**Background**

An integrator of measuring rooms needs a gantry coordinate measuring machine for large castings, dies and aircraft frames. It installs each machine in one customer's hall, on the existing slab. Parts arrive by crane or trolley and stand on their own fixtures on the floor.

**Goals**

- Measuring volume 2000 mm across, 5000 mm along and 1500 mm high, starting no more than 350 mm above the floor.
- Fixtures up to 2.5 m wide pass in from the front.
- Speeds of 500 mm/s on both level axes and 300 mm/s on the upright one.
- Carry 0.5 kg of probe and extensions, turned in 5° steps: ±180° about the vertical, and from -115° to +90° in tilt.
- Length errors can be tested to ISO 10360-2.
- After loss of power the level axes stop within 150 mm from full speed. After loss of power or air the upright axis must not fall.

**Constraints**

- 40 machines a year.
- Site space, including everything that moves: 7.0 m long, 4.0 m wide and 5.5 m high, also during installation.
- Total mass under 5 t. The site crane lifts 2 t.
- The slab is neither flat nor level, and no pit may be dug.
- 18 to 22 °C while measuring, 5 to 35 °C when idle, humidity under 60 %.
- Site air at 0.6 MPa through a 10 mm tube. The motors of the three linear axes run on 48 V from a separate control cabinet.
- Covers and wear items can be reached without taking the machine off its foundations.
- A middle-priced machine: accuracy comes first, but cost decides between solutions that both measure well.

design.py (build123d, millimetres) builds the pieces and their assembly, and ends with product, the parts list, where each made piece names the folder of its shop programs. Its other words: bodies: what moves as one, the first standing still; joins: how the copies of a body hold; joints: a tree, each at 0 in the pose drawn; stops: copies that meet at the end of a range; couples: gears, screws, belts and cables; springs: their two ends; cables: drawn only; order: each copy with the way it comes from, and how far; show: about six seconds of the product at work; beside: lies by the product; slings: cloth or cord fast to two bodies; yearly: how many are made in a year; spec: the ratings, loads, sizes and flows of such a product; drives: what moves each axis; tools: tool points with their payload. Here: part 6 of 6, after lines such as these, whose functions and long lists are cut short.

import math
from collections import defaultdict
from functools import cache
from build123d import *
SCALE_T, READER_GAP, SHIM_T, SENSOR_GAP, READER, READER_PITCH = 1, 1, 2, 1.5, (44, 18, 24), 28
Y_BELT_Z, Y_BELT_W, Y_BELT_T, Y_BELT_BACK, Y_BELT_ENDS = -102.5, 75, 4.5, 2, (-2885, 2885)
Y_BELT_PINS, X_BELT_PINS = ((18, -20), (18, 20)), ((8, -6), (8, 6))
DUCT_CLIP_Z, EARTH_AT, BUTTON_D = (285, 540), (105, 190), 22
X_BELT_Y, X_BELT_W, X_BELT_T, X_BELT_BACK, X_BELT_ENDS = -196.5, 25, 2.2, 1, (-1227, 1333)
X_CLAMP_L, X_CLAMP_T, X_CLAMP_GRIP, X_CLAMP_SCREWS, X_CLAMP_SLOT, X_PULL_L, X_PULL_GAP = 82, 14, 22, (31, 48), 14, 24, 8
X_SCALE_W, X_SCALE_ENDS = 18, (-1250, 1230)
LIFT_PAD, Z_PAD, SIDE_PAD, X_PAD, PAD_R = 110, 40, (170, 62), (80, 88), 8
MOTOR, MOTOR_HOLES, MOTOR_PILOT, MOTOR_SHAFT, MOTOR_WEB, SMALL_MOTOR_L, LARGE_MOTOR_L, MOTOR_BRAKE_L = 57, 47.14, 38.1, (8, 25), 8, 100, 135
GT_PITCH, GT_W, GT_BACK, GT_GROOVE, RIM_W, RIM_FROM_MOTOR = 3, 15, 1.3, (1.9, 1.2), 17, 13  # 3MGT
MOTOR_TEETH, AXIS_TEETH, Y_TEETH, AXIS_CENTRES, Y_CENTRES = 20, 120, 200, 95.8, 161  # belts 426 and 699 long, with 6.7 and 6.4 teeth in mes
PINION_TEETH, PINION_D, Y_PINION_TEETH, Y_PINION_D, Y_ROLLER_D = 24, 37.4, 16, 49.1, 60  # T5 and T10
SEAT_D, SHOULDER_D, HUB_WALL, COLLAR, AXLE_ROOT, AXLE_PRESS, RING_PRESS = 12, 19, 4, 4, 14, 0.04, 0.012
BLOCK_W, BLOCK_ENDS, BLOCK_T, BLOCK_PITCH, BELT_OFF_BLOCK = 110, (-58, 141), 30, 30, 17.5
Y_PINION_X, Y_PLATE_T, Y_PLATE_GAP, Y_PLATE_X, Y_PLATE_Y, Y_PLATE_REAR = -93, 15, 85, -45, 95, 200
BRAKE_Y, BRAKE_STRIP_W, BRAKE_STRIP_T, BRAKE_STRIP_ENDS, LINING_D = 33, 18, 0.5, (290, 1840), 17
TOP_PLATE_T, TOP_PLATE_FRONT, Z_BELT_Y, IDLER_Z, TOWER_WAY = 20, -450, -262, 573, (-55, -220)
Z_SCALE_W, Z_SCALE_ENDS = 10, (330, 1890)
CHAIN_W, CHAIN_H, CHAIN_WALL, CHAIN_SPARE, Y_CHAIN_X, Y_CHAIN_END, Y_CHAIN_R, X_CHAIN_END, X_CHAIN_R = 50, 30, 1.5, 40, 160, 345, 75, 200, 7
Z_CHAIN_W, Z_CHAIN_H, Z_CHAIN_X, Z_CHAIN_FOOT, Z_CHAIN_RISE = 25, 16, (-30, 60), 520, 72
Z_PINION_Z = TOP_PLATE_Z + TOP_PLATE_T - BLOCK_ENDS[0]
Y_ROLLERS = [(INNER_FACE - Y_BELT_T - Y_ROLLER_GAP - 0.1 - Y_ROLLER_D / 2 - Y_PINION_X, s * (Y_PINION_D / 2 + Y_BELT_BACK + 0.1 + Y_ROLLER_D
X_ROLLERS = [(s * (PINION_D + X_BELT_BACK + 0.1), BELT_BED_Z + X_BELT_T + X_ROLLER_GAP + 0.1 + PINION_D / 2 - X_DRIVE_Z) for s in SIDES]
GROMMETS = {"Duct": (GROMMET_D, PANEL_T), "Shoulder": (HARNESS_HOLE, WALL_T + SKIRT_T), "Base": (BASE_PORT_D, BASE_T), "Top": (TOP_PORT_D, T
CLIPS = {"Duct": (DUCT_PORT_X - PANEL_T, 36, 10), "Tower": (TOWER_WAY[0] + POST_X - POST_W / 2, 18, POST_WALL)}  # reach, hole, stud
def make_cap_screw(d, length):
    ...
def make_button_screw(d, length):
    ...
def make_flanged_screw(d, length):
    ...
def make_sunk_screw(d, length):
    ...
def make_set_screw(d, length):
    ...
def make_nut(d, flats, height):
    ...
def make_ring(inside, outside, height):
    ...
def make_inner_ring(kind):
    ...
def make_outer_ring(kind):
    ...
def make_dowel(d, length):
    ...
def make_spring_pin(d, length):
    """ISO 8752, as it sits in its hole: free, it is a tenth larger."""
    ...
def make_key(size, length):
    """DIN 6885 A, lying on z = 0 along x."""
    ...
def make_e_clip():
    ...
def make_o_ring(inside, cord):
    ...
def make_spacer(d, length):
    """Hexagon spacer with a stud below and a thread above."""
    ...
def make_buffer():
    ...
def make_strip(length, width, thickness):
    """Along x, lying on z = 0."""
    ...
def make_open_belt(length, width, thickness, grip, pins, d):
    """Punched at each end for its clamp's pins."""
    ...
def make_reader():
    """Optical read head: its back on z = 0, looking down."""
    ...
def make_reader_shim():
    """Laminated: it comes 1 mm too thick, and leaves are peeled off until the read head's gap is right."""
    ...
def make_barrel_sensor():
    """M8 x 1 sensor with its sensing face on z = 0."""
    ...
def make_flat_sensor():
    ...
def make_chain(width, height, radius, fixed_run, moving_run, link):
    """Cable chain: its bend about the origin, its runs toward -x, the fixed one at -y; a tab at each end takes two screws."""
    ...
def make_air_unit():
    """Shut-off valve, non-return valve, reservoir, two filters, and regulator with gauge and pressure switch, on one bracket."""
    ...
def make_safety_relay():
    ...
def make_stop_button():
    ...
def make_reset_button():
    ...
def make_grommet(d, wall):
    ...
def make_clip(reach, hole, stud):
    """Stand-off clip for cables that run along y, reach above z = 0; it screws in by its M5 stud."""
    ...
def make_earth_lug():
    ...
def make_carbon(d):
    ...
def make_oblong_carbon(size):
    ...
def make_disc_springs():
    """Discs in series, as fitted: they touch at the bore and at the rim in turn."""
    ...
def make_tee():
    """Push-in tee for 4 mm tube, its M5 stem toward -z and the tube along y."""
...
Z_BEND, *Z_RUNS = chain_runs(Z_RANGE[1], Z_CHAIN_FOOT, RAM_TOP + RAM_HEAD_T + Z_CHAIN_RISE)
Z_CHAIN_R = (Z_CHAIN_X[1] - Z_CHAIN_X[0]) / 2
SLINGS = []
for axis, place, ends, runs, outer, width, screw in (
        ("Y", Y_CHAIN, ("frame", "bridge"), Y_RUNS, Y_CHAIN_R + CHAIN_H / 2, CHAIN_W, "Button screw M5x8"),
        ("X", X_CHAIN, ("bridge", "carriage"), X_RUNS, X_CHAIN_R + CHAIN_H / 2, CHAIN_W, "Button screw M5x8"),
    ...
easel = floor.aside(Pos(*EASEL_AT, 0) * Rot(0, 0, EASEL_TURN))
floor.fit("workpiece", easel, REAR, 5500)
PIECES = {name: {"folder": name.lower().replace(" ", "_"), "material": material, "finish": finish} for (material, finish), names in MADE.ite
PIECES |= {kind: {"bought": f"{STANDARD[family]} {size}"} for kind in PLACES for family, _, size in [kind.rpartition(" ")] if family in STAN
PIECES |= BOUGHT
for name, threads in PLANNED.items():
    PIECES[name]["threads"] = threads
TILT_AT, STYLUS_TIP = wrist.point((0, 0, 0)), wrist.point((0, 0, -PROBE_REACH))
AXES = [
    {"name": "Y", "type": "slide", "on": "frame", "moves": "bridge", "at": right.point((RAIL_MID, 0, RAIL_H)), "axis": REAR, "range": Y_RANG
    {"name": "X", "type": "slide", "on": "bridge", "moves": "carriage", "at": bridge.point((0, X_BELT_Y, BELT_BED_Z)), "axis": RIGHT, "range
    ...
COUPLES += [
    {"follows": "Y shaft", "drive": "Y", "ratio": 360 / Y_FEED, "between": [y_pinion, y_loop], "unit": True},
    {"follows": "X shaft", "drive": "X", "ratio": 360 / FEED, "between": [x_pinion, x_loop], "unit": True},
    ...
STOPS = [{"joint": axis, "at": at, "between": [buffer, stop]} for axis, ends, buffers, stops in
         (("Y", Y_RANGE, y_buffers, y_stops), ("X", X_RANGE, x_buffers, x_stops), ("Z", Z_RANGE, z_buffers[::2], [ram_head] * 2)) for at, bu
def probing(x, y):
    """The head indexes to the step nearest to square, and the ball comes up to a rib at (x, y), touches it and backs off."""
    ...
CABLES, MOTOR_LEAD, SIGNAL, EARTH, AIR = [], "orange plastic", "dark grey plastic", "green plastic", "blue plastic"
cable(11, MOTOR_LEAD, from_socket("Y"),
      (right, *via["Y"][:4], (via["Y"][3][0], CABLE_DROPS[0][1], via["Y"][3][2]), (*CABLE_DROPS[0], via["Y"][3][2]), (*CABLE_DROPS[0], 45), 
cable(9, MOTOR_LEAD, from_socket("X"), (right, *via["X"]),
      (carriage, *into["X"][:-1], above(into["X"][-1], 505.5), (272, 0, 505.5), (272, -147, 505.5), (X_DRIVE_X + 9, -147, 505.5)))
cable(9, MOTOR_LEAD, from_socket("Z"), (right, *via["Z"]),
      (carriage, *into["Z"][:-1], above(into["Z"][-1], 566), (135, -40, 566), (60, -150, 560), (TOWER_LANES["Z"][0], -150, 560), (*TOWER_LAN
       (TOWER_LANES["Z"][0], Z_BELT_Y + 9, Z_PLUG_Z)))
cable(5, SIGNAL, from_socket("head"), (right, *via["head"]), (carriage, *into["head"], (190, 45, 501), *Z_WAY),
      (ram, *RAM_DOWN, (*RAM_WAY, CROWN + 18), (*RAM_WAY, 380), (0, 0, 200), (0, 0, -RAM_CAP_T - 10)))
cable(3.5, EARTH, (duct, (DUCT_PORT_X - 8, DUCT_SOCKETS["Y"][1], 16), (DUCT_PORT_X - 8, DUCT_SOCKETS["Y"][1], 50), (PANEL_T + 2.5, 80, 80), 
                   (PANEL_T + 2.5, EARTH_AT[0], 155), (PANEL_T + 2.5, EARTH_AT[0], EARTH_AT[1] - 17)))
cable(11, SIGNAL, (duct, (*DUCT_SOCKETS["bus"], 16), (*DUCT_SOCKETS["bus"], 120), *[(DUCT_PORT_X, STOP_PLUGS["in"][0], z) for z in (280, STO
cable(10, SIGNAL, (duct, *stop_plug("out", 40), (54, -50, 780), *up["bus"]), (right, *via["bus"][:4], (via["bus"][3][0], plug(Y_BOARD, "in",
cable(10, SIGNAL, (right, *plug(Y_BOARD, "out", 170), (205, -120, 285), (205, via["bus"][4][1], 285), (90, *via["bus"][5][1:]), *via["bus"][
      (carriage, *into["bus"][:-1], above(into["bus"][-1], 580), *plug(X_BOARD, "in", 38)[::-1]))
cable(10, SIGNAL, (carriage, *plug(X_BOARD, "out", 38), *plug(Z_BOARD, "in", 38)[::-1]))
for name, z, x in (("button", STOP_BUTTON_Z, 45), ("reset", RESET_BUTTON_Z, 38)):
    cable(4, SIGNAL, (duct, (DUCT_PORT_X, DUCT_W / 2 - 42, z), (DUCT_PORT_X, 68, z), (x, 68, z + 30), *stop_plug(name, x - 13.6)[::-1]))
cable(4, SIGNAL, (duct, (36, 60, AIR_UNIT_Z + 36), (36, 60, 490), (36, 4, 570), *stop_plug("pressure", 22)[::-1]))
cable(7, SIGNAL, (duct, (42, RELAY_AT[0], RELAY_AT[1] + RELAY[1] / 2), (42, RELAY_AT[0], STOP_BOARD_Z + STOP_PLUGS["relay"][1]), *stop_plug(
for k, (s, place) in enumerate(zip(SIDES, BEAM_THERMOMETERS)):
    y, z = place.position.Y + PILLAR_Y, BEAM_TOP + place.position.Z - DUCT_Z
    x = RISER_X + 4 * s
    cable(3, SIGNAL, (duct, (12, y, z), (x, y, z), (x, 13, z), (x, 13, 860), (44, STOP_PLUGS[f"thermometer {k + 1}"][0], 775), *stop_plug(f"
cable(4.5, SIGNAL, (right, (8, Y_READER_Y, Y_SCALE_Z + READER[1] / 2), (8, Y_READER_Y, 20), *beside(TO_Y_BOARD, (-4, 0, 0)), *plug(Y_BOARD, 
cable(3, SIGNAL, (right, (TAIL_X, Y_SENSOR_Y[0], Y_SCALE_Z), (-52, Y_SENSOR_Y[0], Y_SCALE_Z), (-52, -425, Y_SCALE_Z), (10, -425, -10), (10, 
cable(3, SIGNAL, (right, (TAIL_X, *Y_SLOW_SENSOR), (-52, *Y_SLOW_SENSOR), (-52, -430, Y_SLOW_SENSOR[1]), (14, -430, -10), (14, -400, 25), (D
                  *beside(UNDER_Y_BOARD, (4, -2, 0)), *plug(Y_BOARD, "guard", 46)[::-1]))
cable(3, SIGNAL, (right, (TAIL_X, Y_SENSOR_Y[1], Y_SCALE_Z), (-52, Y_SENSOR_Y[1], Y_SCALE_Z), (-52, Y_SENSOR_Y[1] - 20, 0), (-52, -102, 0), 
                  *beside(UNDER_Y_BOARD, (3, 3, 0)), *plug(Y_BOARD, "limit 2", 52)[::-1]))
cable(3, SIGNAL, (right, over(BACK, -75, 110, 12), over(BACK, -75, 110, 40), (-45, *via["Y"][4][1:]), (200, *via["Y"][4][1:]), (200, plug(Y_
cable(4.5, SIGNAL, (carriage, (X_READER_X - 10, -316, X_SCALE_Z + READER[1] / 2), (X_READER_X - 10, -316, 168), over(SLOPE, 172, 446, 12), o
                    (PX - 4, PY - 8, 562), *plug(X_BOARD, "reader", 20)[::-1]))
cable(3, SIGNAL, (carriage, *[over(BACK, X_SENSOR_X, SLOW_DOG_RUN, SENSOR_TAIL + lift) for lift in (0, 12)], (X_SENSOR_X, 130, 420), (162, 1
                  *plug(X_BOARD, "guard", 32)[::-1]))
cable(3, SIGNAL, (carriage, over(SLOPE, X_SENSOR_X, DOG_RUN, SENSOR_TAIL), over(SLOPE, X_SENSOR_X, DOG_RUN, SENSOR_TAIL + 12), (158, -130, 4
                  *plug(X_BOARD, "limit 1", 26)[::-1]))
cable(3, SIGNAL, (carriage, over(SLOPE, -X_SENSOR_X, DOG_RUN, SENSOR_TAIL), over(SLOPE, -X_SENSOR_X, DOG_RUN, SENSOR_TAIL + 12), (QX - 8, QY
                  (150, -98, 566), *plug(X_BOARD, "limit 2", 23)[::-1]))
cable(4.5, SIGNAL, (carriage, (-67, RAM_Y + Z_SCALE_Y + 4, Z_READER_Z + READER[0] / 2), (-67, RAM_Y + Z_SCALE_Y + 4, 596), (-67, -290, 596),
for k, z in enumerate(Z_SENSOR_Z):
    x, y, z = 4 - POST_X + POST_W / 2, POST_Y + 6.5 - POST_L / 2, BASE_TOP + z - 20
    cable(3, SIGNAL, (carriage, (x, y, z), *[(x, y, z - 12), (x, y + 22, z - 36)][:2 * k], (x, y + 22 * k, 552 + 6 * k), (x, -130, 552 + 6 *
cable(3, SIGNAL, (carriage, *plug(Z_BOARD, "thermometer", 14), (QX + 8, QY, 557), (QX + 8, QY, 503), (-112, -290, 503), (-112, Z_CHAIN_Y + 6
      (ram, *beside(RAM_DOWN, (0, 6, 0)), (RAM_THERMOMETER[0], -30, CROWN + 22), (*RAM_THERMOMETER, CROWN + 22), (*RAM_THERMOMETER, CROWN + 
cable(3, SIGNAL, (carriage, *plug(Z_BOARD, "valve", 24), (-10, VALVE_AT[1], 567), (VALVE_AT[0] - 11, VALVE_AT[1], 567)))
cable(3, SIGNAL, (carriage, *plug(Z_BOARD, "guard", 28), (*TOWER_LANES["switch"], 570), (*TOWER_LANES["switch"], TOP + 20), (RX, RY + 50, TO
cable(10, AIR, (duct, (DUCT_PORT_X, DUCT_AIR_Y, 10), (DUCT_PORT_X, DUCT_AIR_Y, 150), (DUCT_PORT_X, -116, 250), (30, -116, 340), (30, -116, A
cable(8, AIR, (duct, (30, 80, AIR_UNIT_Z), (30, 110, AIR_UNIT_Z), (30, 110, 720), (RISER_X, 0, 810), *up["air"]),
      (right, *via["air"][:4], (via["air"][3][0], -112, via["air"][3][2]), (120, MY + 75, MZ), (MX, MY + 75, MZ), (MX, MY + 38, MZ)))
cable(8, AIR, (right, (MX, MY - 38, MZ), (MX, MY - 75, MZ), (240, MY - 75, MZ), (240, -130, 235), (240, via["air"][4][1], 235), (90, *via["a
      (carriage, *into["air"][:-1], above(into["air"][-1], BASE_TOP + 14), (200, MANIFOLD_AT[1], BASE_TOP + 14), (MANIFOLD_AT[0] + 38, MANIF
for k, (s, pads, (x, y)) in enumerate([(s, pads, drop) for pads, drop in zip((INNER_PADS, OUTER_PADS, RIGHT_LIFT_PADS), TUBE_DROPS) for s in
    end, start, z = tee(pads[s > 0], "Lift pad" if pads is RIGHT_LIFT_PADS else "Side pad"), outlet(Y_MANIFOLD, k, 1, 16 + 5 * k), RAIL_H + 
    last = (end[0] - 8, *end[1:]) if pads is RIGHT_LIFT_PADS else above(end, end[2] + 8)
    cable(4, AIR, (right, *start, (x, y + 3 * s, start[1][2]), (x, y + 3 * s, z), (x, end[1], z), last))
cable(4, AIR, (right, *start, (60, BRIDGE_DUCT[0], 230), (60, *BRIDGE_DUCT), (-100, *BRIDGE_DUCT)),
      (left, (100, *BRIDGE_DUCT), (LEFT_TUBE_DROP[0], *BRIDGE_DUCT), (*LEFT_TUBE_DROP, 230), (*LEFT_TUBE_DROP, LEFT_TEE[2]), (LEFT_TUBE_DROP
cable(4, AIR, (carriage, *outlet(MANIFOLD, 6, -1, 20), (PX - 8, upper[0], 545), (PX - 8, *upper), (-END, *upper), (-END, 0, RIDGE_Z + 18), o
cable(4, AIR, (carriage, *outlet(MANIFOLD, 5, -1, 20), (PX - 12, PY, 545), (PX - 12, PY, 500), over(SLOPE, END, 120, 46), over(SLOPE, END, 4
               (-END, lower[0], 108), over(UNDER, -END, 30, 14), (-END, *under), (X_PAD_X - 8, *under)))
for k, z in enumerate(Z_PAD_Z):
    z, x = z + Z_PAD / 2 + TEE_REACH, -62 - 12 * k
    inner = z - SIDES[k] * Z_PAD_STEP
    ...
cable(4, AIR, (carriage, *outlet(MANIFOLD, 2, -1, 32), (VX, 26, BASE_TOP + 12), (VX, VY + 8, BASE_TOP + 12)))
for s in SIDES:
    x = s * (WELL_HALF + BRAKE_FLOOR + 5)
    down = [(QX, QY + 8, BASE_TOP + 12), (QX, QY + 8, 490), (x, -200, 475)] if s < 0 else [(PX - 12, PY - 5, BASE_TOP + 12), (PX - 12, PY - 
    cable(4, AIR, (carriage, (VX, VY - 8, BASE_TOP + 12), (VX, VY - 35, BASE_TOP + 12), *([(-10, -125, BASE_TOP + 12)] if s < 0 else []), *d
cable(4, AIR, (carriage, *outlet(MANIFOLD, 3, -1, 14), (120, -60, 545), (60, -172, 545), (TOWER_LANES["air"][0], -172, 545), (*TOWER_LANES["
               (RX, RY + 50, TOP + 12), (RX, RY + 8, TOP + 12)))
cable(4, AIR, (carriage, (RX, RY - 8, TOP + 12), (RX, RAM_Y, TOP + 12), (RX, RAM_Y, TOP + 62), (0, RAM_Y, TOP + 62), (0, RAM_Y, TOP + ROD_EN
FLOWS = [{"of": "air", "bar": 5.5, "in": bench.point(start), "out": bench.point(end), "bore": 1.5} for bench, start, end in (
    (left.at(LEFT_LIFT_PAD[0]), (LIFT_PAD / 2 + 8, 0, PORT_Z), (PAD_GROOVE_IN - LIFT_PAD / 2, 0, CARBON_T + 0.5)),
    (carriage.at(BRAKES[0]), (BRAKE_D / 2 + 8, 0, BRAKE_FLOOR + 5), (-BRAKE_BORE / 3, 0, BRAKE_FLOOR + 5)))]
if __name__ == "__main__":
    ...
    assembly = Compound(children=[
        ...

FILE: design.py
        *[place * make_grommet(*GROMMETS["Duct"]) for place in PLACES["Duct grommet"]],  # Duct grommet
        *[place * make_spacer(5, 105) for place in PLACES["Spacer M5x105"]],  # Spacer M5x105
        *[place * make_air_unit() for place in PLACES["Air unit"]],  # Air unit
        *[place * make_safety_relay() for place in PLACES["Safety relay"]],  # Safety relay
        *[place * make_clip(*CLIPS["Duct"]) for place in PLACES["Duct clip"]],  # Duct clip
        *[place * make_earth_lug() for place in PLACES["Earth lug"]],  # Earth lug
        *[place * make_stop_button() for place in PLACES["Stop button"]],  # Stop button
        *[place * make_reset_button() for place in PLACES["Reset button"]],  # Reset button
        *[place * make_nut(BUTTON_D, 28, 7) for place in PLACES["Button nut"]],  # Button nut
        *[place * make_strip(X_SCALE_ENDS[1] - X_SCALE_ENDS[0], X_SCALE_W, SCALE_T) for place in PLACES["X scale"]],  # X scale
        *[place * make_open_belt(X_BELT_ENDS[1] - X_BELT_ENDS[0], X_BELT_W, X_BELT_T, X_CLAMP_GRIP, X_BELT_PINS, 4) for place in PLACES["X belt"]],  # X belt
        *[place * make_reader_shim() for place in PLACES["Reader shim"]],  # Reader shim
        *[place * make_reader() for place in PLACES["Reader"]],  # Reader
        *[place * make_carbon(Z_PAD) for place in PLACES["Z pad carbon"]],  # Z pad carbon
        *[place * make_tee() for place in PLACES["Tee"]],  # Tee
        *[place * make_disc_springs() for place in PLACES["Z pad springs"]],  # Z pad springs
        *[place * make_oblong_carbon(X_PAD) for place in PLACES["X pad carbon"]],  # X pad carbon
        *[place * make_spring_pin(4, 36) for place in PLACES["Spring pin 4x36"]],  # Spring pin 4x36
        *[place * make_buffer() for place in PLACES["Buffer"]],  # Buffer
        *[place * make_barrel_sensor() for place in PLACES["Limit sensor"]],  # Limit sensor
        *[place * make_spring_pin(4, 12) for place in PLACES["Spring pin 4x12"]],  # Spring pin 4x12
        *[place * make_carbon(LIFT_PAD) for place in PLACES["Lift pad carbon"]],  # Lift pad carbon
        *[place * make_ring(6.4, 18, 1.6) for place in PLACES["Large washer"]],  # Large washer
        *[place * make_oblong_carbon(SIDE_PAD) for place in PLACES["Side pad carbon"]],  # Side pad carbon
        *[place * make_spacer(3, 10) for place in PLACES["Spacer M3x10"]],  # Spacer M3x10
        *[place * make_manifold() for place in PLACES["Manifold"]],  # Manifold
        *[place * make_grommet(*GROMMETS["Shoulder"]) for place in PLACES["Shoulder grommet"]],  # Shoulder grommet
        *[place * make_ring(8.2, 12, Y_ROLLER_L - 2 * ROLLER_BEARING_W) for place in PLACES["Y roller sleeve"]],  # Y roller sleeve
        *[place * make_e_clip() for place in PLACES["E-clip"]],  # E-clip
        *[place * make_key(5, 40) for place in PLACES["Key 5x40"]],  # Key 5x40

        *[place * make_pinion(Y_PINION_D, Y_PINION_TEETH, 10, Y_BELT_W, 15, 5, Y_PLATE_GAP / 2) for place in PLACES["Y pinion"]],  # Y pinion
        *[place * make_belt_loop(Y_PINION_D, Y_ROLLER_D, *Y_ROLLERS[1], Y_BELT_BACK, Y_BELT_W) for place in PLACES["Y belt loop"]],  # Y belt loop
        *[place * make_key(4, 25) for place in PLACES["Key 4x25"]],  # Key 4x25
        *[place * make_ring(5.3, 15, 1) for place in PLACES["Shaft washer"]],  # Shaft washer
        *[place * make_motor(LARGE_MOTOR_L, MOTOR_BRAKE_L) for place in PLACES["Y servo"]],  # Y servo
        *[place * make_motor_shaft() for place in PLACES["Y servo shaft"]],  # Y servo shaft
        *[place * make_key(2, 16) for place in PLACES["Key 2x16"]],  # Key 2x16
        *[place * make_motor_pulley() for place in PLACES["Motor pulley"]],  # Motor pulley
        *[place * make_belt(gt_outside(Y_TEETH), gt_outside(MOTOR_TEETH), Y_CENTRES, GT_BACK, GT_W) for place in PLACES["Timing belt 699"]],  # Timing belt 699
        *[place * make_spacer(6, 180) for place in PLACES["Spacer M6x180"]],  # Spacer M6x180
        *[place * make_grommet(*GROMMETS["Base"]) for place in PLACES["Base grommet"]],  # Base grommet
        *[place * make_flat_sensor() for place in PLACES["Flat sensor"]],  # Flat sensor
        *[place * make_clip(*CLIPS["Tower"]) for place in PLACES["Tower clip"]],  # Tower clip
        *[place * make_key(4, 14) for place in PLACES["Key 4x14"]],  # Key 4x14
        *[place * make_pinion(PINION_D, PINION_TEETH, 5, X_BELT_W, SEAT_D, 4, BELT_OFF_BLOCK + AXIS_BEARINGS[0]) for place in PLACES["X pinion"]],  # X pinion
        *[place * make_motor(SMALL_MOTOR_L, MOTOR_BRAKE_L) for place in PLACES["X servo"]],  # X servo
        *[place * make_motor_shaft() for place in PLACES["X servo shaft"]],  # X servo shaft
        *[place * make_motor(SMALL_MOTOR_L) for place in PLACES["Servo"]],  # Servo
        *[place * make_motor_shaft() for place in PLACES["Servo shaft"]],  # Servo shaft
        *[place * make_belt(gt_outside(AXIS_TEETH), gt_outside(MOTOR_TEETH), AXIS_CENTRES, GT_BACK, GT_W) for place in PLACES["Timing belt 426"]],  # Timing belt 426
        *[place * make_ring(8.2, 12, ROLLER_L - 2 * ROLLER_BEARING_W) for place in PLACES["Roller sleeve"]],  # Roller sleeve
        *[place * make_belt_loop(PINION_D, PINION_D, -X_ROLLERS[1][1], X_ROLLERS[1][0], X_BELT_BACK, X_BELT_W) for place in PLACES["X belt loop"]],  # X belt loop
        *[place * make_air_valve(44) for place in PLACES["Brake valve"]],  # Brake valve
        *[place * make_ring(6.4, 17, 3) for place in PLACES["Thick washer"]],  # Thick washer
        *[place * make_strip(Z_SCALE_ENDS[1] - Z_SCALE_ENDS[0], Z_SCALE_W, SCALE_T) for place in PLACES["Z scale"]],  # Z scale
        *[place * make_strip(BRAKE_STRIP_ENDS[1] - BRAKE_STRIP_ENDS[0], BRAKE_STRIP_W, BRAKE_STRIP_T) for place in PLACES["Brake strip"]],  # Brake strip
        *[place * make_cylinder_barrel() for place in PLACES["Balance barrel"]],  # Balance barrel
        *[place * make_cylinder_rod() for place in PLACES["Balance rod"]],  # Balance rod
        *[place * make_grommet(*GROMMETS["Top"]) for place in PLACES["Top grommet"]],  # Top grommet
        *[place * make_pinion(PINION_D, PINION_TEETH, 5, X_BELT_W, SEAT_D, 4, BELT_OFF_BLOCK + AXIS_BEARINGS[0]) for place in PLACES["Z pinion"]],  # Z pinion
        *[place * make_air_valve(70) for place in PLACES["Regulator"]],  # Regulator
        *[place * make_push_fitting() for place in PLACES["Push fitting"]],  # Push fitting
        *[place * make_belt(PINION_D, PINION_D, Z_PINION_Z - IDLER_Z, X_BELT_BACK, X_BELT_W) for place in PLACES["Z belt"]],  # Z belt
        *[place * make_lining() for place in PLACES["Brake lining"]],  # Brake lining
        *[place * make_chain(CHAIN_W, CHAIN_H, Y_CHAIN_R, *Y_RUNS, 46) for place in PLACES["Y chain"]],  # Y chain
        *[place * make_chain(CHAIN_W, CHAIN_H, X_CHAIN_R, *X_RUNS, 46) for place in PLACES["X chain"]],  # X chain
        *[place * make_chain(Z_CHAIN_W, Z_CHAIN_H, Z_CHAIN_R, *Z_RUNS, 40) for place in PLACES["Z chain"]],  # Z chain
        *[place * make_spacer(5, 25) for place in PLACES["Spacer M5x25"]],  # Spacer M5x25
        *[place * make_spacer(4, 40) for place in PLACES["Spacer M4x40"]],  # Spacer M4x40
        *[place * make_spacer(5, 155) for place in PLACES["Spacer M5x155"]],  # Spacer M5x155
        *[place * make_head_base() for place in PLACES["Head base"]],  # Head base
        *[place * make_head_swivel() for place in PLACES["Head swivel"]],  # Head swivel
        *[place * make_head_drum() for place in PLACES["Head drum"]],  # Head drum
        *[place * make_probe() for place in PLACES["Probe"]],  # Probe
        *[place * make_stylus() for place in PLACES["Stylus"]],  # Stylus
        *[place * make_easel() for place in PLACES["Easel"]],  # Easel
        *[place * make_workpiece() for place in PLACES["Workpiece"]],  # Workpiece
        *[place * make_cap_screw(3, 6) for place in PLACES["Cap screw M3x6"]],  # Cap screw M3x6
        *[place * make_cap_screw(3, 8) for place in PLACES["Cap screw M3x8"]],  # Cap screw M3x8
        *[place * make_cap_screw(3, 14) for place in PLACES["Cap screw M3x14"]],  # Cap screw M3x14
        *[place * make_cap_screw(3, 25) for place in PLACES["Cap screw M3x25"]],  # Cap screw M3x25
        *[place * make_cap_screw(3, 30) for place in PLACES["Cap screw M3x30"]],  # Cap screw M3x30
        *[place * make_cap_screw(4, 10) for place in PLACES["Cap screw M4x10"]],  # Cap screw M4x10
        *[place * make_cap_screw(4, 12) for place in PLACES["Cap screw M4x12"]],  # Cap screw M4x12
        *[place * make_cap_screw(4, 14) for place in PLACES["Cap screw M4x14"]],  # Cap screw M4x14
        *[place * make_cap_screw(4, 16) for place in PLACES["Cap screw M4x16"]],  # Cap screw M4x16
        *[place * make_cap_screw(4, 20) for place in PLACES["Cap screw M4x20"]],  # Cap screw M4x20
        *[place * make_cap_screw(4, 25) for place in PLACES["Cap screw M4x25"]],  # Cap screw M4x25
        *[place * make_cap_screw(4, 40) for place in PLACES["Cap screw M4x40"]],  # Cap screw M4x40
        *[place * make_cap_screw(5, 10) for place in PLACES["Cap screw M5x10"]],  # Cap screw M5x10
        *[place * make_cap_screw(5, 12) for place in PLACES["Cap screw M5x12"]],  # Cap screw M5x12
        *[place * make_cap_screw(5, 16) for place in PLACES["Cap screw M5x16"]],  # Cap screw M5x16
        *[place * make_cap_screw(5, 20) for place in PLACES["Cap screw M5x20"]],  # Cap screw M5x20
        *[place * make_cap_screw(5, 50) for place in PLACES["Cap screw M5x50"]],  # Cap screw M5x50
        *[place * make_cap_screw(6, 16) for place in PLACES["Cap screw M6x16"]],  # Cap screw M6x16
        *[place * make_cap_screw(6, 20) for place in PLACES["Cap screw M6x20"]],  # Cap screw M6x20
        *[place * make_cap_screw(6, 25) for place in PLACES["Cap screw M6x25"]],  # Cap screw M6x25
        *[place * make_cap_screw(6, 30) for place in PLACES["Cap screw M6x30"]],  # Cap screw M6x30
        *[place * make_cap_screw(6, 35) for place in PLACES["Cap screw M6x35"]],  # Cap screw M6x35
        *[place * make_cap_screw(6, 45) for place in PLACES["Cap screw M6x45"]],  # Cap screw M6x45
        *[place * make_cap_screw(6, 50) for place in PLACES["Cap screw M6x50"]],  # Cap screw M6x50
        *[place * make_cap_screw(8, 20) for place in PLACES["Cap screw M8x20"]],  # Cap screw M8x20
        *[place * make_cap_screw(8, 25) for place in PLACES["Cap screw M8x25"]],  # Cap screw M8x25
        *[place * make_cap_screw(8, 30) for place in PLACES["Cap screw M8x30"]],  # Cap screw M8x30
        *[place * make_cap_screw(8, 35) for place in PLACES["Cap screw M8x35"]],  # Cap screw M8x35
        *[place * make_cap_screw(8, 40) for place in PLACES["Cap screw M8x40"]],  # Cap screw M8x40
        *[place * make_cap_screw(8, 45) for place in PLACES["Cap screw M8x45"]],  # Cap screw M8x45
        *[place * make_cap_screw(10, 25) for place in PLACES["Cap screw M10x25"]],  # Cap screw M10x25
        *[place * make_cap_screw(12, 45) for place in PLACES["Cap screw M12x45"]],  # Cap screw M12x45
        *[place * make_cap_screw(16, 70) for place in PLACES["Cap screw M16x70"]],  # Cap screw M16x70
        *[place * make_button_screw(3, 6) for place in PLACES["Button screw M3x6"]],  # Button screw M3x6
        *[place * make_button_screw(4, 10) for place in PLACES["Button screw M4x10"]],  # Button screw M4x10
        *[place * make_button_screw(4, 12) for place in PLACES["Button screw M4x12"]],  # Button screw M4x12
        *[place * make_button_screw(4, 25) for place in PLACES["Button screw M4x25"]],  # Button screw M4x25
        *[place * make_button_screw(5, 8) for place in PLACES["Button screw M5x8"]],  # Button screw M5x8
        *[place * make_button_screw(5, 10) for place in PLACES["Button screw M5x10"]],  # Button screw M5x10
        *[place * make_button_screw(6, 16) for place in PLACES["Button screw M6x16"]],  # Button screw M6x16
        *[place * make_button_screw(6, 20) for place in PLACES["Button screw M6x20"]],  # Button screw M6x20
        *[place * make_button_screw(8, 12) for place in PLACES["Button screw M8x12"]],  # Button screw M8x12
        *[place * make_flanged_screw(6, 16) for place in PLACES["Flanged screw M6x16"]],  # Flanged screw M6x16
        *[place * make_sunk_screw(3, 8) for place in PLACES["Sunk screw M3x8"]],  # Sunk screw M3x8
        *[place * make_sunk_screw(4, 12) for place in PLACES["Sunk screw M4x12"]],  # Sunk screw M4x12
        *[place * make_sunk_screw(4, 20) for place in PLACES["Sunk screw M4x20"]],  # Sunk screw M4x20
        *[place * make_sunk_screw(8, 25) for place in PLACES["Sunk screw M8x25"]],  # Sunk screw M8x25
        *[place * make_set_screw(3, 5) for place in PLACES["Set screw M3x5"]],  # Set screw M3x5
        *[place * make_set_screw(6, 25) for place in PLACES["Set screw M6x25"]],  # Set screw M6x25
        *[place * make_set_screw(16, 40) for place in PLACES["Set screw M16x40"]],  # Set screw M16x40
        *[place * make_nut(8, 13, 4) for place in PLACES["Thin nut M8x1"]],  # Thin nut M8x1
        *[place * make_nut(12, 18, 6) for place in PLACES["Thin nut M12x1"]],  # Thin nut M12x1
        *[place * make_nut(20, 30, 10) for place in PLACES["Thin nut M20x1.5"]],  # Thin nut M20x1.5
        *[place * make_dowel(10, 40) for place in PLACES["Dowel 10x40"]],  # Dowel 10x40
        *[place * make_ring(3, 4.2, 12) for place in PLACES["Standoff M3x12"]],  # Standoff M3x12
        *[place * make_o_ring(16, 2) for place in PLACES["O-ring 16x2"]],  # O-ring 16x2
        *[place * make_o_ring(66, 3) for place in PLACES["O-ring 66x3"]],  # O-ring 66x3
        *[place * make_inner_ring("608") for place in PLACES["Inner ring 608"]],  # Inner ring 608
        *[place * make_inner_ring("6002") for place in PLACES["Inner ring 6002"]],  # Inner ring 6002
        *[place * make_outer_ring("608") for place in PLACES["Outer ring 608"]],  # Outer ring 608
        *[place * make_outer_ring("6002") for place in PLACES["Outer ring 6002"]],  # Outer ring 6002
    ])

product = {
    "name": "Gantry coordinate measuring machine, 2000 x 5000 x 1500",
    "yearly": 40,
    "pieces": PIECES,
    "bodies": dict(BODIES),
    "joins": JOINS,
    "joints": AXES + JOINTS,
    "stops": STOPS + brake_stops,
    "couples": COUPLES,
    "springs": SPRINGS,
    "slings": SLINGS,
    "cables": CABLES,
    "order": floor.steps,
    # Y moves 415 kg at 0.8 m/s2, X 115 kg and Z 23 kg at 1 m/s2: 330, 115 and 23 N. The balance cylinder carries the ram, and the brakes hold it without air.
    # Without power the motors' brakes give 510 N on Y and 200 N on X, and stop them from full speed in 100 and 70 mm.
    "drives": [
        {"joint": "Y", "by": y_motor, "rated": 450, "peak": 900, "speed": 500, "brake": True},
        {"joint": "X", "by": x_motor, "rated": 180, "peak": 360, "speed": 500, "brake": True},
        {"joint": "Z", "by": z_motor, "rated": 180, "peak": 360, "speed": 300, "brake": True},
        # The head has no brakes: it stops at steps of 5 degrees, and locks there on balls and pins
        {"joint": "swivel", "by": ["Head base-1", "Head swivel-1"], "rated": 1.4, "peak": 1.4, "speed": 45, "brake": True},
        {"joint": "tilt", "by": ["Head swivel-1", "Head drum-1"], "rated": 1.4, "peak": 1.4, "speed": 45, "brake": True},
    ],
    "tools": [{"on": "Stylus-1", "at": STYLUS_TIP, "payload_kg": 0.5}],
    "show": [*probing(-430, 560), *probing(0, 1880), {"move": {"X": -800, "Z": 1000, "swivel": 150, "tilt": 0}, "seconds": 1.2}, {"move": {"Y": 3200}, "seconds": 2}],
    "beside": ["Easel-1"],
    "spec": {"size": [3460, 5980, 4560], "grams": 4_000_000, "volts": 48, "loads": [{"in": "Brake cylinder-1", "bar": 5.5}], "flows": FLOWS},
}
